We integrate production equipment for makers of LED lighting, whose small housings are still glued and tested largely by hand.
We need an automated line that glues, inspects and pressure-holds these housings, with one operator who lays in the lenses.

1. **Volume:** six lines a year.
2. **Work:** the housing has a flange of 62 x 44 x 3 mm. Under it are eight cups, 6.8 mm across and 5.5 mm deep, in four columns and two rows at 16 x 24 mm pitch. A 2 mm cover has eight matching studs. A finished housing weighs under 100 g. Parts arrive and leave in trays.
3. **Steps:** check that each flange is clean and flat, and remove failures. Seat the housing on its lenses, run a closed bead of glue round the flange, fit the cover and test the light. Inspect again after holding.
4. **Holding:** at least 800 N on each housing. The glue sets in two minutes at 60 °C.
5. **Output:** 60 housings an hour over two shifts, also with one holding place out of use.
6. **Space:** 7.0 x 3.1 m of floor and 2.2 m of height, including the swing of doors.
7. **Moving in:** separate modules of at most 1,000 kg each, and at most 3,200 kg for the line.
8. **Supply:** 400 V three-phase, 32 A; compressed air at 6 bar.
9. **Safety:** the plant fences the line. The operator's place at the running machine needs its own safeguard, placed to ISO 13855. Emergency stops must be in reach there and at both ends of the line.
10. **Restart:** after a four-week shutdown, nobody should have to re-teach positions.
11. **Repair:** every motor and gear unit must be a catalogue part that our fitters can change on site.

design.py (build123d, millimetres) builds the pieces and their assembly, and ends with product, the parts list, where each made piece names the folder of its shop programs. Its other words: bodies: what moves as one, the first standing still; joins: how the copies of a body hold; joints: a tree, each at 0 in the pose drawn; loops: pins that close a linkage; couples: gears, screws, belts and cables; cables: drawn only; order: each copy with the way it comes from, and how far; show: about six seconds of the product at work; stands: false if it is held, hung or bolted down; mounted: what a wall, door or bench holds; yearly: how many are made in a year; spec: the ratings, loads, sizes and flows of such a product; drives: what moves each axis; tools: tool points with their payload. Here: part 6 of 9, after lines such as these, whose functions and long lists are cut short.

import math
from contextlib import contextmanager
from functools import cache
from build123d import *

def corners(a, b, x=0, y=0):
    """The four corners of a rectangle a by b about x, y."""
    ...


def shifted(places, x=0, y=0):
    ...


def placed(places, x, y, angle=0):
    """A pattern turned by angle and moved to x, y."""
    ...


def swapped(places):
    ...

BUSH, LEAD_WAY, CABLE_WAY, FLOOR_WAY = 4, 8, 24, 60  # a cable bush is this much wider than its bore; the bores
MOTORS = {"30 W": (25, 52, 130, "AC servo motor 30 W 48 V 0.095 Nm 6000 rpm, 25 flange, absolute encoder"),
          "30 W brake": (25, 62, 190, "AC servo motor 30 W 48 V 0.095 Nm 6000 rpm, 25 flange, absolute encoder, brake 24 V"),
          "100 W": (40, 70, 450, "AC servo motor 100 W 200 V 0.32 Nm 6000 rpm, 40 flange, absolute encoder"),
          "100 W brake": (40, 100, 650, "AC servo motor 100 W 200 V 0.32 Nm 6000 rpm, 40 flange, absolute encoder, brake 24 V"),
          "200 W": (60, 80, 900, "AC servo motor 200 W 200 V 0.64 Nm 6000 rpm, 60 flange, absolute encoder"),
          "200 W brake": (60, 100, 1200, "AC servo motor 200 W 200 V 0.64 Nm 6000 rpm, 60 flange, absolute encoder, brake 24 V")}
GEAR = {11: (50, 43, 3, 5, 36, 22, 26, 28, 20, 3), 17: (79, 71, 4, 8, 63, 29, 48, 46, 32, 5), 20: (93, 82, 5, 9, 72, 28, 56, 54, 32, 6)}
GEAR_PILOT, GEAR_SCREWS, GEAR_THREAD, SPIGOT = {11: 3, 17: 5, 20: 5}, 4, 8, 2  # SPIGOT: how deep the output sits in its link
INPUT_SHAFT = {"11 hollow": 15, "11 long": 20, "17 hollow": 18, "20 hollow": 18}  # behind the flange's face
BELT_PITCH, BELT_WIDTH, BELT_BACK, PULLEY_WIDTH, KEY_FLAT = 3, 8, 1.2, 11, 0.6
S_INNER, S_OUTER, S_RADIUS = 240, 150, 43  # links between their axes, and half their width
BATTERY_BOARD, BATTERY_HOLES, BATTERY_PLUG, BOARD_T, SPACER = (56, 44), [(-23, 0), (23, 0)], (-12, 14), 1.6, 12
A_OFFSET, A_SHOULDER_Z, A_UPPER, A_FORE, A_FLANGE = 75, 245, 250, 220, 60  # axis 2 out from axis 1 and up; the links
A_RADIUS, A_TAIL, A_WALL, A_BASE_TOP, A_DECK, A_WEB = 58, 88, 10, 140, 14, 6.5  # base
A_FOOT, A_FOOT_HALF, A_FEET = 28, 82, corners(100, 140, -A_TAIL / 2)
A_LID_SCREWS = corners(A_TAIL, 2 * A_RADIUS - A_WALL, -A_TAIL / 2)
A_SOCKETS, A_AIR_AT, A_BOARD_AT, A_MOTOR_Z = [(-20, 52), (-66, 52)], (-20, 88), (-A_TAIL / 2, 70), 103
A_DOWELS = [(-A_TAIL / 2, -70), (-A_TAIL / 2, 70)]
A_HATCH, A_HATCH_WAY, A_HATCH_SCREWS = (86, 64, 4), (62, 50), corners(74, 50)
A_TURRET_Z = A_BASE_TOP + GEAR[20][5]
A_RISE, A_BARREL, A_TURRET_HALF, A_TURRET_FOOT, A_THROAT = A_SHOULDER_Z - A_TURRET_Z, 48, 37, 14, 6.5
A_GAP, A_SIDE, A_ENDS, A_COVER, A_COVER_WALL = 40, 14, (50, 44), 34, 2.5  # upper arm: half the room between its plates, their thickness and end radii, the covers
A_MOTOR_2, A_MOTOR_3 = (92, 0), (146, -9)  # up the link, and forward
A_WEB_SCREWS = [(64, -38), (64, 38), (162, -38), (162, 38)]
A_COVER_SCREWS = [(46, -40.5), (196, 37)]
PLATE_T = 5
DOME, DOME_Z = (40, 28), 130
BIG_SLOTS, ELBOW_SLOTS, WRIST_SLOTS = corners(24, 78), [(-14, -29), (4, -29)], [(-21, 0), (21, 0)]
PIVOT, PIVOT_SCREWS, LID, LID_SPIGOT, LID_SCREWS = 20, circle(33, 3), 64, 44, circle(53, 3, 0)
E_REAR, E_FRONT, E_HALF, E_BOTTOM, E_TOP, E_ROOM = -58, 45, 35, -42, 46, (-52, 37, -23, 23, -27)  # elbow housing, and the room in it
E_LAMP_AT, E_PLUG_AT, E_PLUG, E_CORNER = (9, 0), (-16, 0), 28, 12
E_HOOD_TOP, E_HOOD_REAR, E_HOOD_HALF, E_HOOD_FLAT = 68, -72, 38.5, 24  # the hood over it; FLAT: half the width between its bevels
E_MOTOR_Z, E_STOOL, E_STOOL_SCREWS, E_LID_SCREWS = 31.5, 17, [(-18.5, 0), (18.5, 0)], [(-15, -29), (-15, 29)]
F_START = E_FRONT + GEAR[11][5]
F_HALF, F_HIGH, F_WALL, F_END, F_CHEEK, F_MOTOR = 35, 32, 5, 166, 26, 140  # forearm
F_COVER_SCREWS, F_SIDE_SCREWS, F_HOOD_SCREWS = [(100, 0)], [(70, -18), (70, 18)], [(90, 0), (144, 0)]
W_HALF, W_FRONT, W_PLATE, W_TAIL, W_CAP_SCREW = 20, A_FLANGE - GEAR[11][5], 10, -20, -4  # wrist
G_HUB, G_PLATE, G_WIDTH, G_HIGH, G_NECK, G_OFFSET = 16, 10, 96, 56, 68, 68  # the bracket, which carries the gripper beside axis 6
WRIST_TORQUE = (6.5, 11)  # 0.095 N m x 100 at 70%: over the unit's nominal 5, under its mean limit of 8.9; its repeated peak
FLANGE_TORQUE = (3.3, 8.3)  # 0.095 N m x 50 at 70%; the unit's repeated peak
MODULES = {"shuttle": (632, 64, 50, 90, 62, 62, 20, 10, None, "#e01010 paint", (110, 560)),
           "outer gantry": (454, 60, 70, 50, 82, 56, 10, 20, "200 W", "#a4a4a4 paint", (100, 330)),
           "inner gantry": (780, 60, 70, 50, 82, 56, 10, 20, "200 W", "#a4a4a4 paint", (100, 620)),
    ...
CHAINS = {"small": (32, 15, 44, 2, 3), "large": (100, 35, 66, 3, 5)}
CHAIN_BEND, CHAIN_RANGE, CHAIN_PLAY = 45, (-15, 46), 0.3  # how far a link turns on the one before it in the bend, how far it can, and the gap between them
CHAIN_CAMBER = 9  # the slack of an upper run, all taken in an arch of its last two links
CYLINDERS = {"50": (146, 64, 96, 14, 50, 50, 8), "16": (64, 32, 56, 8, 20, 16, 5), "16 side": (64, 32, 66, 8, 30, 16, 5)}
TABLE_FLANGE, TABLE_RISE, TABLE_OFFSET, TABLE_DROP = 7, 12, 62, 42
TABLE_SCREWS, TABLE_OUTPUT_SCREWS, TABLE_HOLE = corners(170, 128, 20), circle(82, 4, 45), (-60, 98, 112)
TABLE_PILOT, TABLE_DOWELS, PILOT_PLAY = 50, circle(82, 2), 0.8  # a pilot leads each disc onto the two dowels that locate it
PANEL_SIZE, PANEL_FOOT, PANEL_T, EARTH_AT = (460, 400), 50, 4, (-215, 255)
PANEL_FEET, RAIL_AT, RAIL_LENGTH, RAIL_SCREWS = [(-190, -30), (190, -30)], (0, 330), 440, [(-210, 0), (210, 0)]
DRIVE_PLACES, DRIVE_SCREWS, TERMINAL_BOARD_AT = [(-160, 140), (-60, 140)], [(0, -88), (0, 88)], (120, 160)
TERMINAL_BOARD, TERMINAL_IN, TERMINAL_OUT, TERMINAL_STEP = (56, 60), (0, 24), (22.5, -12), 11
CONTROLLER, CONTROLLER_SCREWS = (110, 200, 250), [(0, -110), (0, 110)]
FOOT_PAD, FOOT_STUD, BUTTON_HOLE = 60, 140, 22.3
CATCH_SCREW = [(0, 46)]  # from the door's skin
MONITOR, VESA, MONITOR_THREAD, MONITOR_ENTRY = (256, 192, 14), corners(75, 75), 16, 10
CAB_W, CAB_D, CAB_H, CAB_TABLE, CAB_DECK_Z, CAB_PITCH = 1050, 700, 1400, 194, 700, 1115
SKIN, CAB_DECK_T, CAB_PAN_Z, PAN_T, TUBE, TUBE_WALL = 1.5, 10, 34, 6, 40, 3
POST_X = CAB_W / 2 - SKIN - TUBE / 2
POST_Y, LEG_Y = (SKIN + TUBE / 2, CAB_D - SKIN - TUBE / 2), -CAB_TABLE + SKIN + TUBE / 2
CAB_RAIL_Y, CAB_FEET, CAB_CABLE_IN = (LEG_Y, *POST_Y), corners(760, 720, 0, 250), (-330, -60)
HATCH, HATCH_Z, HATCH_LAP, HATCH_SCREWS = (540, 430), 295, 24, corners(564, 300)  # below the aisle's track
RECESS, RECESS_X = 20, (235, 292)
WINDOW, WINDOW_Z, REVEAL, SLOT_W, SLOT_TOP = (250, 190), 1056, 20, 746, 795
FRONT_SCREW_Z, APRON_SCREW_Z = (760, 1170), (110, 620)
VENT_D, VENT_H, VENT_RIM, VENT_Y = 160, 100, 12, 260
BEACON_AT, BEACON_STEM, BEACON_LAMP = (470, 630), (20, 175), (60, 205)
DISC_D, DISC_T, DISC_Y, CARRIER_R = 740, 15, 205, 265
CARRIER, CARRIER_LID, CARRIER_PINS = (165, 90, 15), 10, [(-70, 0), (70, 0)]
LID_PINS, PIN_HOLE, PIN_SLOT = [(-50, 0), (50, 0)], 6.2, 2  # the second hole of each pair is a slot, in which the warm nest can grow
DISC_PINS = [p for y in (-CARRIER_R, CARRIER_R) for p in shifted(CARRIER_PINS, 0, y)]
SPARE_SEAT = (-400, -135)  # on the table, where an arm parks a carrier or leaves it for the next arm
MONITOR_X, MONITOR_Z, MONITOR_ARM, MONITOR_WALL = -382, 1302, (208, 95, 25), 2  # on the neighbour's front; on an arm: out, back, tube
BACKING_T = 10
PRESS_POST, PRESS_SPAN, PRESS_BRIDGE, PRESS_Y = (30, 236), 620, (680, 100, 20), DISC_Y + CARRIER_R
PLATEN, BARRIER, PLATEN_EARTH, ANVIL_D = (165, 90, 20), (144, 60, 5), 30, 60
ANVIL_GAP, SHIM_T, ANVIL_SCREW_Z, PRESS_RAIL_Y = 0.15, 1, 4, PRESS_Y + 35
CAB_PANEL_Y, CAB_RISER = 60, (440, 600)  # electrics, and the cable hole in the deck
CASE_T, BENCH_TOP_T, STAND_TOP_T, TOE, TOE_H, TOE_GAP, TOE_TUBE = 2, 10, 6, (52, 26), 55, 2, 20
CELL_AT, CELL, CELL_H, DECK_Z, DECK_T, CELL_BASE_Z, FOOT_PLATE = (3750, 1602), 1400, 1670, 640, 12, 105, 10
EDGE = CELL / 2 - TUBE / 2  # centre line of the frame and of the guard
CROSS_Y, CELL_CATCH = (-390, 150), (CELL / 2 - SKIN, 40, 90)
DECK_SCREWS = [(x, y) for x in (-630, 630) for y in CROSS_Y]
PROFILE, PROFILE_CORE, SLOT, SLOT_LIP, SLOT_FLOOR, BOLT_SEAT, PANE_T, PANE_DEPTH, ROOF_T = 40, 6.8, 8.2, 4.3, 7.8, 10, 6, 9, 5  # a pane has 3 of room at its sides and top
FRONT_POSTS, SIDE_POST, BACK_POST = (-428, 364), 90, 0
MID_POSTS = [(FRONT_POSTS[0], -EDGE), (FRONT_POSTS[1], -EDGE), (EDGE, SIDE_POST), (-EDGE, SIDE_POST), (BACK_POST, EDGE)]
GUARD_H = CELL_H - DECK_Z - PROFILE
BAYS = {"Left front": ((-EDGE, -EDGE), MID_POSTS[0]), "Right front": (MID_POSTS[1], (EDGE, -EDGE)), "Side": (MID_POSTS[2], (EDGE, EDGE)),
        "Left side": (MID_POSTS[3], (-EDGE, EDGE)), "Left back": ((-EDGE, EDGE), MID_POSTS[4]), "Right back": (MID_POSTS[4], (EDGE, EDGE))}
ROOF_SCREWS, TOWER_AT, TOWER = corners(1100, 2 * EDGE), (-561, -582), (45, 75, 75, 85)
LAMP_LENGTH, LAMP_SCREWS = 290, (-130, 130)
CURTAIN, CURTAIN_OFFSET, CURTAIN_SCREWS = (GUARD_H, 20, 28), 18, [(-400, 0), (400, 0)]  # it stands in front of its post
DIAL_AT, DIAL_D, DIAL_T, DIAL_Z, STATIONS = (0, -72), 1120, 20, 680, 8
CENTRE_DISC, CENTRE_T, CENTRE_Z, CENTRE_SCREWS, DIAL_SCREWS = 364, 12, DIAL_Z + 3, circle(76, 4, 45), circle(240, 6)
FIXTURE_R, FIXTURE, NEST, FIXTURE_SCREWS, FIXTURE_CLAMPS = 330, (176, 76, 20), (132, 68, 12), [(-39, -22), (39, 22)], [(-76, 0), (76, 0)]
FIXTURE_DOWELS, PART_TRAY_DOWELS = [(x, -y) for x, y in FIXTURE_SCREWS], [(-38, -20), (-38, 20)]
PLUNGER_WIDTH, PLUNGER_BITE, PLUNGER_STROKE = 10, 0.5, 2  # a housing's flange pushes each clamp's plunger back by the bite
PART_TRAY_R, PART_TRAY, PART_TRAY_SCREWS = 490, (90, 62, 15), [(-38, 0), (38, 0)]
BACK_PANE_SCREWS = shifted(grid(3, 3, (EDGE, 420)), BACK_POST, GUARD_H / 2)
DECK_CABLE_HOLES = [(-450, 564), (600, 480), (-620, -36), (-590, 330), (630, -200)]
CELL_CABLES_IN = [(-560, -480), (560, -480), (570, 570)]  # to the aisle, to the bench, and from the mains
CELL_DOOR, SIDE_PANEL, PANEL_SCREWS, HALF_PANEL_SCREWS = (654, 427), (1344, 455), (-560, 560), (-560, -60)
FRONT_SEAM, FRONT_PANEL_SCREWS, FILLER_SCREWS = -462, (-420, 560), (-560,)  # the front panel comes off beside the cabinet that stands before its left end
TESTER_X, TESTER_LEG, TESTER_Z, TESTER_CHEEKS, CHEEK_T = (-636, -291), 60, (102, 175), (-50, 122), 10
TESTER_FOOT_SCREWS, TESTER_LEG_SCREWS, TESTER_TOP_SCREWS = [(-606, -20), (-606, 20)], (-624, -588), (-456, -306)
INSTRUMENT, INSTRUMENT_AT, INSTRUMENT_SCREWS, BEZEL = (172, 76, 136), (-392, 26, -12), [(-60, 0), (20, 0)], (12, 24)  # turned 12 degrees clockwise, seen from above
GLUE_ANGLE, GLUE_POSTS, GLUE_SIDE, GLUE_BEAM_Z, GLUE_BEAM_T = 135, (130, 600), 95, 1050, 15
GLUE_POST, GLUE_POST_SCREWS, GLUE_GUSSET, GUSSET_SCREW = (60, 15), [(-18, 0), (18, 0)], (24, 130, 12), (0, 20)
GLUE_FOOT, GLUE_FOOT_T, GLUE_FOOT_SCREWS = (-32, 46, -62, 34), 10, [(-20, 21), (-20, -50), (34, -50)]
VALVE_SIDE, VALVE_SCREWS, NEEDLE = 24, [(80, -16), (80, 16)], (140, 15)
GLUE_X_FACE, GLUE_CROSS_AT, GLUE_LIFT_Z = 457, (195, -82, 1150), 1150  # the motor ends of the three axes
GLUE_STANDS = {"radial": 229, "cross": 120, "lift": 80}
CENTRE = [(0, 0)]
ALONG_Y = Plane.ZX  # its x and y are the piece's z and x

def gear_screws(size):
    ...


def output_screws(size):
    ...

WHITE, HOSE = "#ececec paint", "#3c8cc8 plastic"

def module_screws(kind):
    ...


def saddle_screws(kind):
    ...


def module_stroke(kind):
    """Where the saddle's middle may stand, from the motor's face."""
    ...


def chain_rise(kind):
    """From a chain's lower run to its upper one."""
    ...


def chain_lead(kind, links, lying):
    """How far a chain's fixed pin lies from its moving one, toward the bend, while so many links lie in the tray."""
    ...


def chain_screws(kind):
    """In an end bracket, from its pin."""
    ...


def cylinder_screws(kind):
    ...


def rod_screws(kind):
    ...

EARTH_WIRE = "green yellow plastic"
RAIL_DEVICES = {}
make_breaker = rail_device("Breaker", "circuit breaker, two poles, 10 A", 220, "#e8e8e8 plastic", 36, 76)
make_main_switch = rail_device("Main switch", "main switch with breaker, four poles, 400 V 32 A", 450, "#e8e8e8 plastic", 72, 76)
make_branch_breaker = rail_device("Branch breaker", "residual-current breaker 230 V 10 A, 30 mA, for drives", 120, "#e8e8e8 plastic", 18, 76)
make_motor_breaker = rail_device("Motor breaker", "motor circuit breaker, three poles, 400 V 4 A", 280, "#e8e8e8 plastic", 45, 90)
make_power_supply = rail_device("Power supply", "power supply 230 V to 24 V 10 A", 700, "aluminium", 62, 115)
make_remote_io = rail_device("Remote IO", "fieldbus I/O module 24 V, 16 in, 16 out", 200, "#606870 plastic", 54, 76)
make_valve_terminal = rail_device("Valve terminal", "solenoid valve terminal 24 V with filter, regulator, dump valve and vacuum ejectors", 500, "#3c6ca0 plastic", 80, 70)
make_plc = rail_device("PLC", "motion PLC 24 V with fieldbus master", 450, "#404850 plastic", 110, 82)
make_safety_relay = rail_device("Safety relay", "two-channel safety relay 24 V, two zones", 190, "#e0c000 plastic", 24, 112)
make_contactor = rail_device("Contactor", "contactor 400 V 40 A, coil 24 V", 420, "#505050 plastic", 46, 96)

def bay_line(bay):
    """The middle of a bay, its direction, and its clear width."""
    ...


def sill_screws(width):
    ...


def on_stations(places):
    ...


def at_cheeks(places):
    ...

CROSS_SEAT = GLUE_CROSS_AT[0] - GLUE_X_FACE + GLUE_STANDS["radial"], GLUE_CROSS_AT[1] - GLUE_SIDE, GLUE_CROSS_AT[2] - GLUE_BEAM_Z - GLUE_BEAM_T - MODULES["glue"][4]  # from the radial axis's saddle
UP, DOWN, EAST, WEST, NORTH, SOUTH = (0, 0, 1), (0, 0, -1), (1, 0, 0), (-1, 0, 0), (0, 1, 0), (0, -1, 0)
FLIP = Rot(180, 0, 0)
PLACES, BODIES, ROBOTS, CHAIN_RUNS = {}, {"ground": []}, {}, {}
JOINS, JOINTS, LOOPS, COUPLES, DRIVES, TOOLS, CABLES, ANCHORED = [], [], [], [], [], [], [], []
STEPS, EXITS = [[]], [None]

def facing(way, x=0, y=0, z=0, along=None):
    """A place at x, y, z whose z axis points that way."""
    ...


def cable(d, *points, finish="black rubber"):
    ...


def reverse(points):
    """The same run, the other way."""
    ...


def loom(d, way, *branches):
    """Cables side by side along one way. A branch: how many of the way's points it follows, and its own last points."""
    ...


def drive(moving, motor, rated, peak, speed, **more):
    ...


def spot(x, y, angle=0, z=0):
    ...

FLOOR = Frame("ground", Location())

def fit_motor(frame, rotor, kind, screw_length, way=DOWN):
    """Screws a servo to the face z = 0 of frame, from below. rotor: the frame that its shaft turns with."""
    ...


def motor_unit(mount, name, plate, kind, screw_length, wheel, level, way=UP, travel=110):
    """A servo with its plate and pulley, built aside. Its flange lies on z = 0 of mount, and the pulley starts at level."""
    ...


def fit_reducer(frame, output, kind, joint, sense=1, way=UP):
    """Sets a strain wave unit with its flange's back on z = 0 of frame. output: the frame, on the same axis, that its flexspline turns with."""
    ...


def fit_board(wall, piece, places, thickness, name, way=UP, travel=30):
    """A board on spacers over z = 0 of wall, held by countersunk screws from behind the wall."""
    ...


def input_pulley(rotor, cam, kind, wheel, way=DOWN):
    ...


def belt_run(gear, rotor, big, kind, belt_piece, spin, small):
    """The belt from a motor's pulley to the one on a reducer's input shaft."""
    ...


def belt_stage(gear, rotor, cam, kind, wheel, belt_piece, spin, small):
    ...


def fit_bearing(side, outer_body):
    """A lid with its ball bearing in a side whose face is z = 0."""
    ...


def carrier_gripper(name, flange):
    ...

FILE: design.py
def six_axis(name, base, table, angles, way=UP):
    """One arm, dowelled to its table at the frame base. Gives the places where its power cable, its signal cable and its hose plug in."""
    turret = base.at(Pos(0, 0, A_TURRET_Z)).hinge(name + " waist", angles[0], (-170, 170))
    upper = turret.at(Pos(A_OFFSET, 0, A_RISE)).hinge(name + " shoulder", angles[1], (-70, 150), NORTH)
    elbow = upper.at(Pos(0, 0, A_UPPER)).hinge(name + " elbow", angles[2], (-175, 25), NORTH)
    fore = elbow.hinge(name + " twist", angles[3], (-170, 170), EAST)
    wrist = fore.at(Pos(A_FORE, 0, 0)).hinge(name + " wrist", angles[4], (-120, 120), NORTH)
    flange = wrist.at(facing(EAST, A_FLANGE)).hinge(name + " flange", angles[5], (-360, 360))
    near, far = upper.at(facing(SOUTH, y=-A_GAP, along=UP)), upper.at(facing(NORTH, y=A_GAP, along=UP))
    base.put_all("Short dowel", [Pos(*p, -12) for p in A_DOWELS], press=table)
    with base.group(name, way, 60):
        base.put("Arm base")
        wall = base.at(facing(SOUTH, A_BOARD_AT[0], A_RADIUS, A_BOARD_AT[1]))
        with wall.group(name + " hatch", DOWN, 40):
            wall.put("Arm hatch")
            fit_board(wall, "Battery board", BATTERY_HOLES, A_HATCH[2], name + " board")
        wall.screws_up(4, 10, A_HATCH_SCREWS, -A_HATCH[2], "Button screw")
        socket, signals, air = [base.at(facing(SOUTH, x, -A_RADIUS, z)) for x, z in (*A_SOCKETS, A_AIR_AT)]
        socket.put("Power socket")
        signals.put("Robot socket")
        air.put("Air fitting")
        deck = base.at(Pos(0, 0, A_BASE_TOP))
        with base.group(name + " waist unit", UP, 140):
            deck.put("Arm base deck")
            rotor, cam = fit_reducer(deck, turret.at(Pos(0, 0, -GEAR[20][5])), "20 hollow", turret)
            deck.screws(5, 20, gear_screws(20), GEAR[20][3])
            mount = base.at(Pos(-A_TAIL, 0, A_MOTOR_Z))
            motor, spin, small = motor_unit(mount, turret.body, "Large motor plate", "200 W brake", 12, "36T 14", A_BASE_TOP - INPUT_SHAFT["20 hollow"] - A_MOTOR_Z, DOWN, 40)
            mount.screws_up(4, 12, BIG_SLOTS)
            belt_stage(deck, rotor, cam, "20 hollow", "40T 25", "Waist belt", spin, small)
            drive(turret, motor, 52, 107, 250, brake=True)
        deck.screws(5, 22, A_LID_SCREWS)
        turret.put("Arm shoulder")
        turret.screws(6, 20, output_screws(20), A_TURRET_FOOT)

        # upper arm: the near plate drives axis 2, the far plate axis 3
        gear = near.at(Pos(0, 0, A_SIDE + GEAR[20][3]) * FLIP)
        with near.group(name + " shoulder unit"):
            near.put("Shoulder side plate")
            rotor, cam = fit_reducer(gear, turret.at(facing(NORTH, A_OFFSET, -A_GAP - A_SIDE - GEAR[20][3], A_RISE)), "20 hollow", upper, -1, DOWN)
            gear.screws_up(5, 20, gear_screws(20))
            upper.put("Upper arm web", facing(NORTH, along=UP), NORTH)
            near.screws(5, 20, A_WEB_SCREWS, A_SIDE - 6)
        turret.at(facing(NORTH, A_OFFSET, -A_TURRET_HALF + SPIGOT + A_TURRET_FOOT, A_RISE)).screws(6, 20, output_screws(20))
        shoulder_ring = fit_bearing(turret.at(ALONG_Y.location * Pos(A_RISE, A_OFFSET, A_TURRET_HALF) * Rot(0, 0, 37)), upper)
        shoulder_stage = gear, rotor, cam
        gear = far.at(Pos(A_UPPER, 0, A_SIDE + GEAR[17][3]) * FLIP)
        with far.group(name + " elbow unit"):
            far.put("Elbow side plate")
            rotor, cam = fit_reducer(gear, elbow.at(facing(SOUTH, y=A_GAP + A_SIDE + GEAR[17][3], along=UP)), "17 hollow", elbow, 1, DOWN)
            gear.screws_up(4, 16, gear_screws(17))
            elbow.put("Elbow housing", way=SOUTH)
            elbow.at(facing(SOUTH, y=E_ROOM[3], along=UP)).screws(5, 16, output_screws(17))
            elbow_ring = fit_bearing(elbow.at(facing(SOUTH, y=-E_HALF, along=UP)), upper)
        far.screws(5, 20, A_WEB_SCREWS, A_SIDE - 6)
        for plate, x, ring in ((far, 0, shoulder_ring), (near, A_UPPER, elbow_ring)):
            plate.put("Pivot sleeve", Pos(x, 0, A_SIDE), press=ring)
            plate.screws(4, 16, shifted(PIVOT_SCREWS, x), A_SIDE + 4)
        mount = far.at(Pos(*A_MOTOR_3, A_SIDE))
        motor, spin, small = motor_unit(mount, elbow.body, "Elbow motor plate", "100 W brake", 10, "30T 8", GEAR[17][3] + INPUT_SHAFT["17 hollow"] - PULLEY_WIDTH)
        mount.screws(4, 16, ELBOW_SLOTS, PLATE_T)
        belt_stage(gear, rotor, cam, "17 hollow", "32T 20", "Elbow belt", spin, small)
        drive(elbow, motor, 30, 70, 250, brake=True)
        mount = near.at(Pos(*A_MOTOR_2, A_SIDE))
        motor, spin, small = motor_unit(mount, upper.body, "Large motor plate", "200 W brake", 12, "36T 14", GEAR[20][3] + INPUT_SHAFT["20 hollow"] - PULLEY_WIDTH)
        mount.screws(4, 16, BIG_SLOTS, PLATE_T)
        belt_stage(*shoulder_stage, "20 hollow", "40T 25", "Shoulder belt", spin, small)
        drive(upper, motor, 52, 107, 250, brake=True)
        for plate in (near, far):
            plate.put("Upper arm cover", Pos(0, 0, A_SIDE))
            plate.screws(4, 16, A_COVER_SCREWS, A_SIDE + 6)
        for side in (EAST, WEST):
            dome = upper.at(facing(side, 44 * side[0], 0, DOME_Z))
            dome.put("Upper arm dome")
            dome.screws(4, 12, CENTRE, 4)

        # axis 4 in the elbow
        gear = elbow.at(facing(EAST, E_FRONT))
        rotor, cam = fit_reducer(gear, fore.at(facing(EAST, E_FRONT)), "11 long", fore)
        gear.screws(3, 10, gear_screws(11), GEAR[11][3])
        big = input_pulley(rotor, cam, "11 long", "24T 14", [(0, 0, -15), (0, 80, 0)])
        mount = elbow.at(facing(EAST, E_ROOM[1] - E_STOOL, 0, E_MOTOR_Z))
        motor, spin, small = motor_unit(mount, fore.body, "Motor stool", "30 W brake", 10, "22T 5", E_STOOL + E_FRONT - E_ROOM[1] - INPUT_SHAFT["11 long"], [(0, 0, -10), (0, 40, 0)])
        gear.washers_and_screws(3, 14, shifted(E_STOOL_SCREWS, 0, E_MOTOR_Z), 0)
        belt_run(gear, rotor, big, "11 long", "Twist belt", spin, small)
        drive(fore, motor, *WRIST_TORQUE, 320, brake=True)
        elbow.put("Brake lamp", Pos(*E_LAMP_AT, E_HOOD_TOP), snap=elbow.put("Elbow lid", travel=100))
        elbow.screws(3, 10, E_LID_SCREWS, E_TOP + 4)

        # forearm, axis 5 on its far side, and axis 6 in the wrist
        fore.put("Forearm", way=EAST)
        fore.at(facing(EAST, F_START - SPIGOT + 10)).screws(3, 14, output_screws(11))
        cheek = fore.at(facing(NORTH, y=F_HALF))
        gear = cheek.at(Pos(A_FORE, 0, GEAR[11][3]) * FLIP)
        rotor, cam = fit_reducer(gear, wrist.at(facing(SOUTH, y=F_HALF + GEAR[11][3])), "11 hollow", wrist, 1, DOWN)
        gear.screws_up(3, 10, gear_screws(11))
        wrist.put("Wrist housing", way=SOUTH)
        wrist.at(facing(SOUTH, y=13)).screws(3, 10, output_screws(11), kind="Sunk screw")
        front = wrist.at(facing(EAST, W_FRONT))
        last_rotor, last_cam = fit_reducer(front, flange.at(Pos(0, 0, -GEAR[11][5])), "11 direct", flange)
        front.screws(3, 10, gear_screws(11), GEAR[11][3])
        motor = fit_motor(front.at(Pos(0, 0, -W_PLATE)), last_rotor.at(Pos(0, 0, -W_PLATE)), "30 W", 10, [(0, 0, -66), (-70, 0, 0)])
        JOINS.append([motor[1], last_cam, "clamp"])
        drive(flange, motor, *FLANGE_TORQUE, 420)
        wrist.put("Wrist cap", way=[(-34, 0, 0), (0, -70, 0)])
        wrist.screws(3, 8, [(W_CAP_SCREW, 0)], 23, "Button screw")
        mount = cheek.at(Pos(F_MOTOR, 0, 0))
        motor, spin, small = motor_unit(mount, wrist.body, "Wrist motor plate", "30 W brake", 10, "22T 5", GEAR[11][3] + INPUT_SHAFT["11 hollow"] - PULLEY_WIDTH, UP, 70)
        mount.screws(3, 10, WRIST_SLOTS, PLATE_T)
        belt_stage(gear, rotor, cam, "11 hollow", "24T 12", "Wrist belt", spin, small)
        drive(wrist, motor, *WRIST_TORQUE, 320, brake=True)
        cheek.put("Wrist belt cover")
        cheek.screws(3, 10, F_COVER_SCREWS, 5)
        side = fore.at(facing(SOUTH, y=-F_HALF))
        side.put("Forearm cover")
        side.screws(3, 10, F_SIDE_SCREWS, 5)
        fore.put("Forearm hood", travel=70)
        fore.screws(3, 10, F_HOOD_SCREWS, F_HIGH + 5)
        hand, sensor, valve = carrier_gripper(name, flange)
    base.screws(8, 40, A_FEET, A_FOOT)

    # the loom: up the hollow of axis 1, out through the far pivot, across the upper arm, in through the near pivot, along axis 4
    way = [socket.via(0, 0, -2, DOWN), base.via(0, 0, 100, UP), turret.via(0, 0, 24, UP), turret.via(26, 0, 47, EAST), turret.via(50, -2, 48, (0.9, 0, 0.4)), turret.via(A_OFFSET, 22, A_RISE, NORTH),
           upper.via(0, 56, 0, NORTH), upper.via(6, 76, 30, (0.2, 0, 1)), upper.via(24, 70, 118, (0.1, -0.1, 1)), upper.via(25, 44, 146, SOUTH), upper.via(25, -46, 146, SOUTH),
           upper.via(18, -74, 180, (-0.2, 0, 1)), upper.via(4, -77, 226, UP), upper.via(0, -56, A_UPPER, NORTH), elbow.via(0, -22, 0, NORTH), elbow.via(20, 0, 0, EAST),
           fore.via(80, 0, 0, EAST), fore.via(118, -24, -18, EAST), fore.via(170, -28, -16, EAST)]
    loom(3, way, (8, upper.via(20, 70, 76, (0, -0.3, 1)), upper.via(10, 46, 95, SOUTH)), (11, upper.via(14, -68, 152, WEST), upper.via(2, -46, 152, NORTH)), (15, elbow.via(-25, 0, E_MOTOR_Z - 12.5, UP)),
         (17, fore.via(F_MOTOR - 12.5, -16, 0, EAST)), (19, wrist.via(-22, -30, -2, (0.8, 0.2, 0.3)), wrist.via(-3, -12.5, 0, NORTH)),
         (19, fore.via(A_FORE - 6, -29, 14, (0.7, 0, 1)), valve.via(0, 30, 22, SOUTH), valve.via(0, 9, 22, SOUTH)))
    cable(2, elbow.via(*E_LAMP_AT, E_HOOD_TOP - 9, DOWN), elbow.via(-6, -14, E_TOP + 4, (-1, -0.8, -0.4)), elbow.via(-20, -19, E_MOTOR_Z, DOWN), elbow.via(-25, -4, E_MOTOR_Z - 14, NORTH))
    cable(3, valve.via(0, -9, 5, SOUTH), hand.via(0, 33, -3, UP), hand.via(0, 28, 70, UP), sensor.via(0, -8, 7, NORTH))
    cable(4, valve.via(20, 0, 8, EAST), hand.via(44, 10, -19, EAST), hand.via(64, 4, 0, UP), hand.via(G_WIDTH / 2, 0, 18, WEST), finish=HOSE)
    cable(4, socket.via(-5, 0, -7, DOWN), base.via(-A_TAIL + 30, 0, 30, WEST))
    cable(2, socket.via(0, 5, -7, DOWN), wall.via(*BATTERY_PLUG, SPACER + BOARD_T + 2, DOWN))
    cable(4, signals.via(0, 0, -4, DOWN), base.via(-48, -36, 66, (1, 0.3, 0.5)), base.via(-3, -2, 100, UP))  # the encoders' leads and the gripper's hose go on in the loom's lines
    cable(4, air.via(0, 0, -5, DOWN), air.via(0, 0, -20, DOWN), base.via(0, -7, 104, UP), finish=HOSE)
    ROBOTS[name] = base, angles
    return socket.at(Pos(0, 0, 66)), signals.at(Pos(0, 0, 66)), air.at(Pos(0, 0, 6))

def fit_module(name, base, kind, stands, rated, speed, limits=None):
    """A ball screw module lying on z = 0 of base, with its motor. stands: the saddle's distance from the motor's face. Gives the frame of the saddle's top."""
    _, _, height, _, top, _, _, lead, motor, *_ = MODULES[kind]
    saddle = base.slide(name, EAST, stands, limits or module_stroke(kind))
    face = base.at(facing(EAST, z=height / 2))
    screw = face.hinge(name + " screw")
    with base.group(name + " module"):
        body, slider, spindle = base.lay(f"Module body {kind}"), saddle.lay(f"Module slider {kind}"), screw.lay(f"Module screw {kind}")
        base.step([body, slider, spindle])
        pair = fit_motor(face, screw, motor, 12) if motor else (body, spindle)
    if motor:
        JOINS.append([pair[1], spindle, "clamp"])
    COUPLES.append({"follows": screw.body, "drive": name, "ratio": -360 / lead, "between": [spindle, slider], "unit": True})
    drive(saddle, pair, rated, 3 * rated, speed, brake=bool(motor))
    return saddle.at(Pos(0, 0, top))


def motor_lead(base, kind, side=UP):
    """Where the cable leaves a module's motor."""
    _, _, height, _, _, _, _, _, motor, *_ = MODULES[kind]
    flange, length = MOTORS[motor][:2]
    return base.via(14 - length, side[1] * flange / 2, height / 2 + side[2] * flange / 2, side)


def fit_cylinder(name, back, kind, force):
    """A guided cylinder hanging from z = 0 of back. Gives the frame of its plate's underside."""
    _, _, length, plate, stroke, *_ = CYLINDERS[kind]
    rod = back.slide(name, DOWN, 0, (0, stroke))
    pair = back.lay(f"Cylinder body {kind}"), rod.lay(f"Cylinder rod {kind}")
    back.step(pair, DOWN)
    drive(rod, pair, force, force, 100)
    return rod.at(Pos(0, 0, -length - 2 - plate))


def fit_rotary_table(name, deck, speed):
    """A rotary table in a deck whose top is z = 0. Gives the frame of its output's face."""
    table = deck.hinge(name, 0, (-180, 180))
    mount = deck.at(Pos(TABLE_OFFSET, 0, -TABLE_DROP))
    spin = mount.hinge(name + " motor")
    with deck.group(name + " drive", UP, 170):
        case, output, pinion = deck.lay("Rotary table"), table.lay("Rotary table output"), spin.lay("Rotary table pinion")
        deck.step([case, output, pinion])
        motor = fit_motor(mount, spin, "200 W brake", 12)
        table.put_all("Short dowel", [Pos(*p, -2) for p in TABLE_DOWELS], press=output)
    deck.screws(6, 14, TABLE_SCREWS, TABLE_FLANGE, "Sunk screw")
    JOINS.append([motor[1], pinion, "clamp"])
    COUPLES.append({"follows": spin.body, "drive": name, "ratio": -50, "between": [pinion, output], "unit": True})
    drive(table, motor, 27, 80, speed, brake=True)
    return table.at(Pos(0, 0, TABLE_RISE))


def fit_feet(frame, places, nut_z, nut_way):
    """Levelling feet screwed in from below, each locked by a nut."""
    if nut_way == UP:
        ANCHORED.extend(frame.put_all("Levelling foot", [Pos(*p) for p in places], DOWN, FOOT_STUD))
        frame.put_all("Lock nut", [Pos(*p, nut_z) for p in places], UP, FOOT_STUD)
        return
    for place in places:
        with frame.group(f"foot {len(ANCHORED)}", DOWN, 60):
            ANCHORED.append(frame.put("Levelling foot", Pos(*place)))
            frame.put("Lock nut", Pos(*place, nut_z), UP, FOOT_STUD)


def fit_electrics(name, floor, devices, drives, way=UP, travel=60):
    """A plate with its rail, devices, drives and terminal board, standing on z = 0 of floor and facing its -y. Gives the frames of their terminals."""
    face = floor.at(facing(SOUTH))
    rail_frame, x, ends, chain = face.at(Pos(*RAIL_AT)), -RAIL_LENGTH / 2 + 22, {}, []
    with floor.group(name + " electrics", way, travel):
        floor.put("Electrics plate")
        rail = rail_frame.put("Mounting rail")
        rail_frame.screws(4, 6, RAIL_SCREWS, 1, "Button screw")
        face.screws(4, 6, [EARTH_AT], kind="Button screw")
        for device in devices:
            width, depth = RAIL_DEVICES[device]
            rail_frame.put(device, Pos(x + width / 2, 0), snap=rail)
            ends[device] = rail_frame.at(Pos(x + width / 2, 0, depth - 30))
            chain.append(ends[device])
            x += width + 4
        for unit, at in zip(drives, DRIVE_PLACES):
            face.put(unit, Pos(*at))
            face.screws(4, 10, shifted(DRIVE_SCREWS, *at), 3)
            ends.setdefault(unit, []).append(face.at(Pos(at[0] + 20, at[1], 160)))
        board = face.at(Pos(*TERMINAL_BOARD_AT))
        if "Remote IO" in ends:
            fit_board(board, "Terminal board", BATTERY_HOLES, PANEL_T, name + " terminal board")
    floor.screws(6, 10, PANEL_FEET, PANEL_T)
    ends["rail"], ends["board"], ends["earth"] = chain, board.at(Pos(0, 0, SPACER + BOARD_T)), face.via(*EARTH_AT, 2, DOWN)
    for first, second in zip(chain, chain[1:]):
        cable(4, first.via(0, 45, 0, NORTH), second.via(0, 45, 0, SOUTH))
    if devices[0] == "Breaker":
        for end in ends["Servo drive"]:
            cable(5, chain[0].via(-8, -45, 0, SOUTH), end.via(0, 80, -70, SOUTH))
    if "Remote IO" in ends:
        for source, x in ((ends["Remote IO"], -4), (ends.get("Power supply", chain[0]), 4)):
            cable(3, source.via(x, -45, 0, SOUTH), ends["board"].via(-70, 90 + x, 24, EAST), ends["board"].via(TERMINAL_IN[0] + x, TERMINAL_IN[1], 4, SOUTH))
        cable(3, ends["board"].via(TERMINAL_OUT[0], TERMINAL_OUT[1] - TERMINAL_STEP, 4, EAST), ends["board"].via(50, 30, 30, NORTH), ends["Valve terminal"].via(14, -45, 0, NORTH))
    cable(3, chain[0].via(-6, -45, -10, SOUTH), ends["earth"], finish=EARTH_WIRE)
    return ends


def fit_stop(face, sheet):
    """An emergency stop in a wall whose outside is z = 0. Gives the start of its cable."""
    face.put("Panel stop button", snap=sheet)
    return face.via(0, 0, -CASE_T - 34, DOWN)


def fit_controller(floor, way=UP, travel=60):
    """Gives the frame of its top."""
    floor.put("Robot controller", way=way, travel=travel)
    floor.screws(6, 10, CONTROLLER_SCREWS, 3)
    return floor.at(Pos(0, 0, CONTROLLER[2] + 14))


def into(controller, y=0):
    """The last points of a cable to a controller: its supply in the middle, its robot at either side."""
    return [controller.via(0, y, 70, DOWN), controller.via(0, y, 0 if y else -14, DOWN)]


def fit_catch(floor):
    """floor: under the closed door's skin, outside toward -y."""
    floor.put("Door catch", way=[(0, 0, 40), (0, -120, 0)])
    floor.screws(5, 12, CATCH_SCREW, 4, way=[(0, 0, 70), (0, -120, 0)])


def fit_door(name, jamb, post, piece, height, opens, left=False):
    """A door on two weld-on hinges. jamb: its hinge line at the door's middle, the door along x, outside toward -y. Gives its frame, its leaf and the start of its earth wire.
    left: the jamb's z points down, and the door takes left-hand hinges, so that their pins stand up."""
    door = jamb.at(Pos(0, -5)).hinge(name, 0, (-opens, 0), holds_by="hand")  # shut, it is held by its magnetic catch
    stud = door.at(facing(NORTH, 60, 5 + SKIN))
    heights, hinge = [Pos(0, 0, z) * Rot(0, 180 * left, 0) for z in (-height / 2 + 70, height / 2 - 70)], "Left hinge" if left else "Hinge"
    with jamb.group(name, SOUTH, 40):
        leaf = door.put(piece, Pos(0, 5))
        stud.put("Earth stud", weld=leaf)
        for place in heights:
            pin, barrel = door.on(jamb).lay(hinge + " pin", place), door.lay(hinge + " barrel", place)
            jamb.step([pin, barrel], SOUTH)
            JOINS.extend([[pin, post, "weld"], [barrel, leaf, "weld"]])
    return door.at(Pos(0, 5)), leaf, stud.via(0, 0, 10, UP)


def chain_bends(links, lying):
    """The angle at each pin of a chain but the last two, while so many links lie in the tray."""
    return [CHAIN_BEND * max(0, min(1, k + 1 - lying, lying + 180 / CHAIN_BEND - k)) for k in range(links - 2)]


def drag_chain(head, kind, links, lying, sense):
    """A chain from its tray to the slide that carries head: the frame under its last pin, with x toward the bend. sense: 1 if the slide counts toward the bend.
    Gives a function for the way of a cable, at y from the middle, from the moving end to the fixed one."""
    pitch, height, _, wall, screw = CHAINS[kind]
    lifted = Pos(0, 0, height / 2)
    foot = head.on(FLOOR).at(Pos(chain_lead(kind, links, lying), 0, -chain_rise(kind)))
    for end in (foot, head):
        end.put(f"Chain bracket {kind}", lifted, travel=height)
        end.screws(screw, 8, chain_screws(kind), wall, "Button screw")
    pin, run = foot.at(lifted), []
    for k, angle in enumerate([*chain_bends(links, lying), -CHAIN_CAMBER, 2 * CHAIN_CAMBER]):
        limits = CHAIN_RANGE if k else (0, CHAIN_RANGE[1])  # the first link lies on the tray
        run.append(pin.hinge(f"{head.body} chain {k + 1}", angle, limits, SOUTH, limp=True))
        STEPS[-1].append({"put": [run[-1].lay(f"Chain {'outer' if k % 2 else 'inner'} link {kind}")], "in_place": "wound"})
        pin = run[-1].at(Pos(pitch, 0))
    LOOPS.append({"between": [pin.body, head.body], "at": pin.point(), "axis": pin.way(SOUTH)})
    CHAIN_RUNS[head.body] = links, lying, sense / (2 * pitch)
    return lambda y: [head.via(-0.75 * pitch, y, height / 2, EAST), *[each.via(pitch / 2, y, 0, WEST) for each in run[::-1]], foot.via(-0.75 * pitch, y, height / 2, WEST)]


def cabinet(name, at, monitor_on_front, monitor_on_arm):
    """Gives the last points of its supply cable and of its air hose, from the aisle to its breaker and its valves."""
    pan_top, under_deck = CAB_PAN_Z + PAN_T, CAB_DECK_Z - CAB_DECK_T
    deck, roof_top = at.at(Pos(0, 0, CAB_DECK_Z)), at.at(Pos(0, 0, CAB_H))
    with at.group(name, [(0, 0, 20), (-30, 0, 0), (0, 1800, 0)]):
        pan = at.put("Cabinet floor", Pos(0, 0, CAB_PAN_Z))
        legs = at.put_all("Cabinet leg", [Pos(x, LEG_Y, pan_top) for x in (-POST_X, POST_X)], weld=pan)
        posts = [at.put_all("Cabinet post", [Pos(x, y, pan_top) for x in (-POST_X, POST_X)], weld=pan) for y in POST_Y]
        rails = [at.put("Cabinet rail", facing(EAST, -POST_X + TUBE / 2, y, under_deck - TUBE / 2), weld=pair) for y, pair in zip(CAB_RAIL_Y, [legs, *posts])]
        deck_plate = deck.put("Cabinet deck", travel=750, weld=rails)
        at.put("Cabinet rail", facing(EAST, -POST_X + TUBE / 2, PRESS_RAIL_Y, under_deck - TUBE / 2), EAST, CAB_W, weld=deck_plate)
        out, back, _ = MONITOR_ARM
        inside = at.at(facing(WEST, CAB_W / 2 - SKIN, back, MONITOR_Z))
        backing = [inside.put("Monitor backing", way=DOWN, weld=posts[0][1])] if monitor_on_arm else []
        shell = at.put("Cabinet shell", way=NORTH, travel=920, weld=posts[0] + posts[1] + backing)
        roof = roof_top.put("Cabinet roof", weld=shell)
        collar = roof_top.put("Vent collar", Pos(0, VENT_Y), weld=roof)
        roof_top.put("Vent rim", Pos(0, VENT_Y, VENT_H - SKIN), weld=collar)
        screen = at.at(facing(SOUTH, CAB_W / 2 + out, 0, MONITOR_Z))
        if monitor_on_arm:
            flange = at.put("Monitor plate", facing(EAST, CAB_W / 2, back, MONITOR_Z), EAST, weld=shell)
            arm = at.put("Monitor arm", facing(EAST, CAB_W / 2 + 3, back, MONITOR_Z, along=SOUTH), EAST, weld=flange)
            stub = at.put("Monitor stub", facing(NORTH, CAB_W / 2 + out, 0, MONITOR_Z, along=WEST), SOUTH, weld=arm)
            screen.put("Monitor nipple", weld=stub)
            screen.put("Monitor")
            with at.through((0, -800, 0), 70):
                inside.at(Pos(0, 0, BACKING_T)).bushes(LEAD_WAY, CENTRE, backing)
        for tubes, y, heights in ((legs, LEG_Y, APRON_SCREW_Z), (posts[0], POST_Y[0], FRONT_SCREW_Z)):
            for tube, x in zip(tubes, (-POST_X, POST_X)):
                at.at(facing(SOUTH, x, y - TUBE / 2)).rivet_nuts(5, [(0, z) for z in heights], tube)
        with at.through((0, -800, 0), 50):
            at.at(Pos(0, 0, pan_top)).bushes(CABLE_WAY, [CAB_CABLE_IN], pan)
        with at.through((0, -800, 0)):
            deck.bushes(CABLE_WAY, [CAB_RISER], deck_plate)
        fit_feet(at, CAB_FEET, pan_top, UP)
        ends = fit_electrics(name, at.at(Pos(0, CAB_PANEL_Y, pan_top)), ["Breaker", "Power supply", "Remote IO", "Valve terminal"], ["Servo drive"], [(0, 0, 110), (0, -700, 0)])
        stem, lamp = roof_top.lay("Beacon stem", Pos(*BEACON_AT)), roof_top.lay("Beacon lamp", Pos(*BEACON_AT, BEACON_STEM[1]))
        roof_top.step([stem, lamp])
        roof_top.put("Lock nut", Pos(*BEACON_AT, -SKIN - 8), [(0, 0, -60), (-100, 0, 0), (0, -800, 0)])

        press = deck.at(Pos(0, PRESS_Y))
        with at.through((0, -700, 0)):
            press.put("Anvil shim", travel=30)
            press.put("Anvil", travel=30)
            press.screws(6, 10, CENTRE, ANVIL_SCREW_Z, way=[(0, 0, 40), (0, -700, 0)])
        post_places = [(-PRESS_SPAN / 2, 0), (PRESS_SPAN / 2, 0)]
        bridge = press.at(Pos(0, 0, PRESS_POST[1]))
        with press.group(name + " press", [(0, 0, 30), (0, -700, 0)]):
            bridge.put("Press bridge")
            plate = fit_cylinder(name + " press", bridge, "50", 980)
            bridge.screws(8, 30, cylinder_screws("50"), PRESS_BRIDGE[2], "Sunk screw")
            plate.put("Heat barrier", way=DOWN)
            platen = plate.at(Pos(0, 0, -BARRIER[2]))
            platen.put("Platen", way=DOWN)
            platen.screws_up(8, 25, rod_screws("50"), -PLATEN[2] + 9)
            platen_back = platen.at(facing(NORTH, 0, PLATEN[1] / 2, -PLATEN[2] / 2))
            platen_back.put("Heater", travel=70)
            platen_back.screws(4, 10, [(PLATEN_EARTH, 0)])
            press.put_all("Press post", [Pos(*p) for p in post_places], DOWN)
            bridge.screws(10, 35, post_places, PRESS_BRIDGE[2], "Sunk screw")
        press.screws_up(10, 35, post_places, -CAB_DECK_T, "Sunk screw", way=[(0, 0, -80), (0, -720, 0)])
        with at.through((0, -460, 0)):
            table = fit_rotary_table(name + " table", deck.at(Pos(0, DISC_Y)), 120)
        with table.group(name + " disc", [(0, 0, 9), (0, -620, 0)]):
            disc = table.put("Table disc")
            table.put_all("Locating pin", [Pos(*p, DISC_T) for p in DISC_PINS], press=disc)
            for side, y in (("front", -CARRIER_R), ("rear", CARRIER_R)):
                nest = table.put("Carrier nest", Pos(0, y, DISC_T), rests=disc)
                joint = table.at(Pos(0, y, DISC_T + CARRIER[2]))
                with joint.group(f"{name} {side} lid"):
                    lid = joint.put("Carrier lid", rests=nest)
                    joint.put_all("Locating pin", [Pos(*p) * FLIP for p in LID_PINS], DOWN, press=lid)
        table.screws(6, 25, TABLE_OUTPUT_SCREWS, DISC_T, "Sunk screw", [(0, 0, 70), (0, -460, 0)])

        with at.group(name + " front", SOUTH, 300):
            front = at.put("Monitor front" if monitor_on_front else "Cabinet front")
            window = at.at(facing(NORTH, 0, RECESS + SKIN, WINDOW_Z))
            frame = window.put("Window frame", glue=front)
            window.put("Window pane", Pos(0, 0, REVEAL), glue=frame)
            if monitor_on_front:
                screen = at.at(facing(SOUTH, MONITOR_X, 0, MONITOR_Z))
                screen.put("Monitor")
                screen.screws_up(4, 10, VESA, -SKIN)
        at.at(facing(SOUTH)).screws(5, 8, [(x, z) for z in FRONT_SCREW_Z for x in (-POST_X, POST_X)], kind="Button screw")
        apron = at.at(facing(SOUTH, y=-CAB_TABLE + SKIN))
        sheet = apron.put("Cabinet apron")
        apron.screws(5, 8, [(x, z) for z in APRON_SCREW_Z for x in (-POST_X, POST_X)], SKIN, "Button screw")
        hatch = apron.at(Pos(0, HATCH_Z, SKIN))
        hatch.rivet_nuts(5, HATCH_SCREWS, sheet)
        hatch.put("Service hatch")
        hatch.screws(5, 8, HATCH_SCREWS, SKIN, "Button screw")
        deck.put_all("Locating pin", [Pos(*p) for p in shifted(CARRIER_PINS, *SPARE_SEAT)], press=deck_plate)

    x, y = CAB_RISER
    cable(7, ends["Servo drive"][0].via(0, 0, 0, UP), at.via(-130, -140, 260, UP), at.via(-20, 40, 500, (0.4, 1, 0)), at.via(TABLE_OFFSET, DISC_Y, CAB_DECK_Z - TABLE_DROP - 100, UP))
    cable(6, ends["Valve terminal"].via(20, 45, 0, NORTH), at.via(120, 50, 500, (1, 1, 0.2)), at.via(x - 6, y - 3, 660, UP), at.via(x - 6, y - 3, 740, UP), at.via(200, 560, 900, WEST), at.via(60, PRESS_Y + 32, 910, SOUTH), finish=HOSE)
    for start, u, v, end, finish in ((ends["Breaker"].via(-8, 45, 0, NORTH), 5, -4, platen_back.via(0, 0, 8, DOWN), "black rubber"), (reverse([ends["earth"]])[0], 7, 2, platen_back.via(PLATEN_EARTH, 0, 4, DOWN), EARTH_WIRE)):
        cable(4, start, at.via(-190, 20 + v, 470, (0.2, 0.5, 1)), at.via(100, 500 + v, 560, (1, 0.6, 0)), at.via(x + u, y + v, 660, UP), at.via(x + u, y + v, 730, UP), at.via(150, 624 + v, 850, WEST), end, finish=finish)
    cable(4, ends["board"].via(*TERMINAL_OUT, 4, EAST), at.via(300, CAB_PANEL_Y + 10, 300, (0.5, 0.7, 0.5)), at.via(x, y + 6, 660, UP), at.via(x, y + 6, 760, UP), at.via(*BEACON_AT, CAB_H - 60, UP), at.via(*BEACON_AT, CAB_H + BEACON_STEM[1], UP))
    riser = [ends["Remote IO"].via(0, 45, 0, NORTH), at.via(60, 50, 490, (1, 1, 0.2)), at.via(x - 7, y + 5, 660, UP), at.via(x - 7, y + 5, 760, UP), at.via(x - 20, 400, 1200, (0, -1, 0.6))]
    if monitor_on_front:
        cable(4, *riser, at.via(MONITOR_X, 80, MONITOR_Z, SOUTH), at.via(MONITOR_X, -MONITOR_ENTRY, MONITOR_Z, SOUTH))
    if monitor_on_arm:
        end = CAB_W / 2 + out
        cable(4, *riser, at.via(CAB_W / 2 - 40, back, MONITOR_Z, EAST), at.via(end - 14, back, MONITOR_Z, EAST), at.via(end, back - 14, MONITOR_Z, SOUTH), at.via(end, -MONITOR_ENTRY, MONITOR_Z, SOUTH))
    x, y = CAB_CABLE_IN
    return [[at.via(u, y - 100, 4, NORTH), at.via(u, y - 32, 4, NORTH), at.via(u, y, 36, UP), at.via(u + 40, -50, 440, (0.6, 0.1, 1)), ends[device].via(8, 110, 30, (0.3, -0.3, -1)), ends[device].via(8, 45, 0, SOUTH)]
            for u, device in ((x, "Breaker"), (x - 8, "Valve terminal"))]


def wrapped(angle):
    return round((angle + 180) % 360 - 180, 2)


def scara_angles(base, target, hand):
    """Shoulder and elbow that bring the quill over target; base is x, y and the way it faces."""
    dx, dy = target[0] - base[0], target[1] - base[1]
    elbow = hand * math.acos((dx * dx + dy * dy - S_INNER ** 2 - S_OUTER ** 2) / (2 * S_INNER * S_OUTER))
    shoulder = math.atan2(dy, dx) - math.atan2(S_OUTER * math.sin(elbow), S_INNER + S_OUTER * math.cos(elbow))
    return wrapped(math.degrees(shoulder) - base[2]), wrapped(math.degrees(elbow))


def side_covers(angle):
    """The panels on one side of the base, and the places of their screws."""
    return {0: {"Cell filler": FILLER_SCREWS, "Cell front panel": FRONT_PANEL_SCREWS}, 90: {"Cell half panel": HALF_PANEL_SCREWS}}.get(angle, {"Cell panel": PANEL_SCREWS})


def cell_frame(cell):
    """The welded base. Gives its right rear leg."""
    low, high = CELL_BASE_Z + FOOT_PLATE + TUBE / 2, DECK_Z - DECK_T - TUBE / 2
    places = corners(2 * EDGE, 2 * EDGE)
    plates = cell.put_all("Foot plate", [Pos(*p, CELL_BASE_Z) for p in places])
    legs = {p: cell.put("Cell leg", Pos(*p, CELL_BASE_Z + FOOT_PLATE), weld=plate) for p, plate in zip(places, plates)}
    rails = {}
    for z in (low, high):
        for angle in range(0, 360, 90):
            pair = [min(legs, key=lambda p: math.dist(p, end)) for end in placed([(-EDGE, -EDGE), (EDGE, -EDGE)], 0, 0, angle)]
            side = cell.at(Rot(0, 0, angle))
            rails[z, angle] = side.put("Cell button rail" if (z, angle) == (high, 0) else "Cell rail", facing(EAST, -EDGE + TUBE / 2, -EDGE, z, along=UP), SOUTH, weld=[legs[p] for p in pair])
        if z == low:
            floor = cell.put("Cell floor", Pos(0, 0, low + TUBE / 2), travel=520, weld=list(rails.values()))
    cross_rails = {y: cell.put("Cell cross rail", facing(EAST, -EDGE + TUBE / 2, y, high), weld=[rails[high, 90], rails[high, 270]]) for y in CROSS_Y}
    for y, rail in cross_rails.items():
        cell.at(Pos(0, 0, high + TUBE / 2)).rivet_nuts(6, [p for p in DECK_SCREWS if p[1] == y], rail)
    for (z, angle), rail in rails.items():
        cell.at(Rot(0, 0, angle) * facing(SOUTH, 0, -CELL / 2, z)).rivet_nuts(5, [(x, 0) for places in side_covers(angle).values() for x in places], rail)
    cell.at(Pos(0, 0, low + TUBE / 2 + PAN_T)).bushes(FLOOR_WAY, CELL_CABLES_IN, floor)
    return legs[EDGE, EDGE]


def guard_sills(deck):
    """Gives each bay's frame, kind, clear width and sill."""
    bays = []
    for bay in BAYS:
        x, y, angle, width = bay_line(bay)
        line, kind = deck.at(spot(x, y, angle)), "Side" if angle else "Back" if y > 0 else bay
        bays.append((line, kind, width, line.put(kind + " sill", facing(EAST, -width / 2, 0, PROFILE / 2))))
        line.screws(8, 40, sill_screws(width), PROFILE / 2 + BOLT_SEAT, "Sunk screw")
    return bays


def guard_panes(deck, bays):
    """A pane slides down between two rubber channels, and stands in its sill. The one across both back bays is screwed on."""
    for line, kind, width, foot in bays:
        if kind != "Back":
            line.put_all("Glazing channel", [Rot(0, 0, turn) * Pos(width / 2, 0) for turn in (0, 180)], UP, GUARD_H)
            line.put(kind + " pane", facing(SOUTH, z=PROFILE / 2 + SLOT_FLOOR), UP, GUARD_H, rests=foot)
    back = deck.at(facing(NORTH, y=CELL / 2, along=UP))
    back.put_all("Slot nut", [Pos(*p) for p in swapped(BACK_PANE_SCREWS)], EAST, GUARD_H)
    deck.put("Back pane", facing(SOUTH, y=CELL / 2), NORTH)
    back.washers_and_screws(6, 16, swapped(BACK_PANE_SCREWS), PANE_T, "Button screw")


def light_curtains(deck):
    for x, along, upward in zip(FRONT_POSTS, (DOWN, UP), (WEST, EAST)):
        post = deck.at(facing(SOUTH, x, -CELL / 2, GUARD_H / 2, along=along))
        post.put_all("Slot nut", [Pos(*p) for p in CURTAIN_SCREWS], upward, GUARD_H)
        post.put("Light curtain")
        post.washers_and_screws(6, 16, CURTAIN_SCREWS, 4, "Button screw")


def dial_stations(face, dial):
    """The fixtures and trays, each on two dowels."""
    stations = [Rot(0, 0, 360 * k / STATIONS) for k in range(STATIONS)]
    face.put_all("Long dowel", [Pos(*p, -16) for p in on_stations(shifted(FIXTURE_DOWELS, FIXTURE_R))], press=dial)
    face.put_all("Short dowel", [Pos(*p, -10) for p in on_stations(shifted(PART_TRAY_DOWELS, PART_TRAY_R))], press=dial)
    face.put_all("Fixture base", [s * Pos(FIXTURE_R, 0) for s in stations])
    for k, station in enumerate(stations):
        for side, turn in (("outer", 0), ("inner", 180)):
            clamp = face.at(station * spot(FIXTURE_R, 0, turn, FIXTURE[2]) * Pos(*FIXTURE_CLAMPS[1]))
            plunger = clamp.slide(f"fixture {k + 1} {side} clamp", EAST, 0, (0, PLUNGER_STROKE), holds_by="load")
            clamp.step([clamp.lay("Fixture clamp"), plunger.lay("Clamp plunger")])
    face.put_all("Fixture nest", [s * Pos(FIXTURE_R, 0, FIXTURE[2]) for s in stations])
    face.washers_and_screws(6, 45, on_stations(shifted(FIXTURE_SCREWS, FIXTURE_R)), FIXTURE[2] + NEST[2] - 8)
    face.put_all("Part tray", [s * Pos(PART_TRAY_R, 0) for s in stations])
    face.washers_and_screws(5, 20, on_stations(shifted(PART_TRAY_SCREWS, PART_TRAY_R)), PART_TRAY[2] - 7)


def guard_top(deck):
    """Gives the cables of its lamps and its tower, down to the deck."""
    top, start, leads = deck.at(Pos(0, 0, GUARD_H + PROFILE / 2)), EDGE - PROFILE / 2, []
    with top.group("guard top"):
        top.put("Guard front rail", facing(EAST, -start, -EDGE))
        top.put("Guard back rail", facing(EAST, -start, EDGE))
        for pair, end in ((ROOF_SCREWS[:2], WEST), (ROOF_SCREWS[2:], EAST)):
            top.put_all("Slot nut", [Pos(*p, PROFILE / 2) for p in pair], end, 140)
        top.put_all("Guard side rail", [facing(NORTH, x, -start, along=WEST) for x in (-EDGE, EDGE)])
        for angle in range(0, 360, 90):
            cube = top.at(Rot(0, 0, angle) * Pos(EDGE, EDGE))
            cube.put("Corner cube")
            for way in (EAST, NORTH):
                cube.at(facing(way)).screws(8, 25, CENTRE, -14, "Button screw")
        for x, inward in zip(FRONT_POSTS, (1, -1)):
            top.put("Roof bar", facing(NORTH, x, -start, along=WEST))
            for end in (-1, 1):
                corner = top.at(Plane((x + inward * PROFILE / 2, end * start, 0), x_dir=(inward, 0, 0), z_dir=(0, 0, -inward * end)).location)
                corner.put("Corner bracket")
                for leg in (facing(EAST, 5, 20), facing(NORTH, 20, 5)):
                    corner.at(leg).screws(6, 35, CENTRE, kind="Button screw", way=[(0, 0, 60), (0, 80, 0)])
            lamp = top.at(Pos(x, 0, -PROFILE / 2))
            lamp.put("Roof lamp", way=DOWN)
            lamp.screws_up(6, 35, [(0, y) for y in LAMP_SCREWS], -4, "Button screw")
            y = start - 4 + 2 * inward
            leads.append([lamp.via(0, LAMP_LENGTH / 2 - 25, -14, NORTH), lamp.via(0, y - 30, -4, NORTH), lamp.via(-30, y, -4, WEST), top.via(30 - start, y, -24, WEST), top.via(3 - start, y, -54, DOWN), deck.via(3 - start, y, 80, DOWN),
                          deck.via(10 - start, y - 50, 4, SOUTH), deck.via(DECK_CABLE_HOLES[3][0] - 30, DECK_CABLE_HOLES[3][1] + 30, 20, (1, -1, 0)), deck.via(DECK_CABLE_HOLES[3][0] - 7, DECK_CABLE_HOLES[3][1] + 3 * inward, -6, DOWN)])
    top.screws(8, 25, corners(2 * EDGE, 2 * EDGE), -14, "Button screw")
    top.screws(8, 40, MID_POSTS, BOLT_SEAT, "Sunk screw")
    roof = top.at(Pos(0, 0, PROFILE / 2 + ROOF_T))
    with roof.group("guard roof"):
        roof.put("Guard roof", Pos(0, 0, -ROOF_T))
        tiers = [("Tower base", 0), ("Tower green", 6), ("Tower yellow", 6 + TOWER[1]), ("Tower red", 6 + TOWER[1] + TOWER[2])]
        roof.step([roof.lay(piece, Pos(*TOWER_AT, z)) for piece, z in tiers])
        roof.put("Lock nut", Pos(*TOWER_AT, -ROOF_T - 8), DOWN)
    roof.washers_and_screws(6, 16, ROOF_SCREWS, 0, "Button screw")
    return leads + [[roof.via(*TOWER_AT, 0, DOWN), roof.via(TOWER_AT[0] - 40, TOWER_AT[1], -60, WEST), top.via(-655, -600, -120, DOWN), deck.via(-655, -600, 200, DOWN), deck.via(-650, -300, 12, NORTH),
                     deck.via(-650, -95, 16, NORTH), *[deck.via(DECK_CABLE_HOLES[2][0], DECK_CABLE_HOLES[2][1] - 7, z, DOWN) for z in (6, -10)]]]


def tester_station(centre):
    """Gives the first points of its instrument's cable, and of its air hose."""
    for k, y in enumerate(TESTER_CHEEKS):
        side = centre.at(Pos(0, y))
        with side.group(f"tester cheek {k + 1}"):
            side.put("Tester foot")
            side.put("Tester cheek", facing(SOUTH))
            side.screws_up(6, 25, [(x, 0) for x in TESTER_LEG_SCREWS], kind="Sunk screw")
        side.screws(6, 20, TESTER_FOOT_SCREWS, 12)
    top = centre.at(Pos(0, 0, TESTER_Z[1]))
    back, case = top.at(spot(-FIXTURE_R, 0, 90)), top.at(spot(*INSTRUMENT_AT, 10))
    with top.group("tester"):
        top.put("Tester top")
        plate = fit_cylinder("tester probe", back, "16", 100)
        back.screws(5, 16, cylinder_screws("16"), 10, "Sunk screw")
        plate.put("Probe block", Rot(0, 0, -90), DOWN)
        case.step([case.lay(piece) for piece in ("Tester", "Tester display")])
        case.screws_up(5, 16, INSTRUMENT_SCREWS, -10)
    top.screws(5, 16, at_cheeks([(x, 0) for x in TESTER_TOP_SCREWS]), 10, "Sunk screw")
    cable(4, plate.via(0, -33, 30, SOUTH), top.via(TESTER_X[1] + 26, 4, 0, UP), case.via(INSTRUMENT[0] / 2 + 22, 4, 32, WEST), case.via(INSTRUMENT[0] / 2 + 8, 4, 32, WEST))
    x, y = DECK_CABLE_HOLES[2][0], DECK_CABLE_HOLES[2][1] - DIAL_AT[1]
    return [case.via(3 - INSTRUMENT[0] / 2, 10, 30, WEST), centre.via(x + 12, y, 110, DOWN)], [back.via(20, 16, -30, NORTH), centre.via(x + 60, y - 8, 135, WEST), centre.via(x - 6, y, 70, DOWN)]

def glue_station(line):
    """A valve on three axes. line: on the floor under the dial's axis, its x along the station's radius. Gives the first points of its motors' cables, and of its air hose."""
    foot = line.at(Pos(GLUE_POSTS[0], GLUE_SIDE, CENTRE_Z + CENTRE_T))
    with foot.group("inner glue post"):
        foot.put("Glue post foot")
        foot.put("Inner glue post", facing(SOUTH, z=GLUE_FOOT_T))
        foot.put("Glue post gusset", facing(EAST, 0, GLUE_POST[1] / 2, GLUE_FOOT_T))
        foot.screws_up(6, 25, [*GLUE_POST_SCREWS, GUSSET_SCREW], kind="Sunk screw")
        foot.at(facing(SOUTH, z=GLUE_FOOT_T)).screws(5, 22, [(0, GLUE_GUSSET[1] / 2)], GLUE_POST[1] / 2)
    foot.screws(5, 20, GLUE_FOOT_SCREWS, GLUE_FOOT_T)
    beam = line.at(Pos(0, GLUE_SIDE, GLUE_BEAM_Z + GLUE_BEAM_T))
    beam.put("Glue beam", Pos(0, 0, -GLUE_BEAM_T))
    beam.screws(6, 25, shifted(GLUE_POST_SCREWS, GLUE_POSTS[0]), kind="Sunk screw")
    beam.screws(8, 30, [(GLUE_POSTS[1], 0)], kind="Sunk screw")
    radial = beam.at(spot(GLUE_X_FACE, 0, 180))
    saddle = fit_module("glue radial", radial, "glue", GLUE_STANDS["radial"], 170, 300).at(Rot(0, 0, 180))
    radial.screws_up(5, 22, module_screws("glue"), -GLUE_BEAM_T)
    saddle.put("Cross bracket")
    saddle.screws(5, 12, saddle_screws("glue"), 4)
    cross = saddle.at(facing(EAST, *CROSS_SEAT))
    saddle = fit_module("glue cross", cross, "cross", GLUE_STANDS["cross"], 170, 250).at(Rot(0, 0, 180))
    cross.screws_up(5, 12, module_screws("cross"), -4)
    saddle.put("Lift plate")
    saddle.screws(5, 16, saddle_screws("cross"), 10, "Sunk screw")
    lift = saddle.at(spot(0, GLUE_CROSS_AT[2] - GLUE_LIFT_Z, 90, 10))
    slider = fit_module("glue lift", lift, "glue", GLUE_STANDS["lift"], 170, 300)
    lift.screws_up(5, 16, module_screws("glue"), -10)
    slider.put("Valve holder")
    slider.screws(5, 16, saddle_screws("glue"), 10, "Sunk screw")
    valve = slider.at(Pos(0, -VALVE_SIDE, 10))
    body = valve.lay("Glue valve")
    valve.step([body, valve.lay("Glue syringe", facing(WEST, 62, 0, 25))])
    valve.screws(4, 16, VALVE_SCREWS, 8)
    TOOLS.append({"on": body, "at": valve.point(NEEDLE[0], 0, NEEDLE[1]), "payload_kg": 0.1})
    ROBOTS["glue"] = valve.at(Pos(NEEDLE[0], 0, NEEDLE[1]))
    starts = ([motor_lead(radial, "glue"), beam.via(570, 4, 54, EAST)], [cross.via(20, 22, 17, NORTH), cross.via(60, 44, 17, EAST), cross.via(150, 44, 17, EAST), beam.via(300, 14, 100, (1, 0, -0.2))], [motor_lead(lift, "glue"), beam.via(400, -20, 150, (1, 0.2, -0.6))],
              [valve.via(-88, 0, 25, WEST), beam.via(410, -50, 110, (1, 0.4, -0.5))])
    down = GLUE_POSTS[1] + PROFILE / 2 + 18
    return [[*start, beam.via(down - 40, y, 40, (1, 0, -0.6)), beam.via(down, y, -20, DOWN), line.via(down - 12, GLUE_SIDE + y, 760, DOWN)] for start, y in zip(starts, (4, 12, -4, -11))]
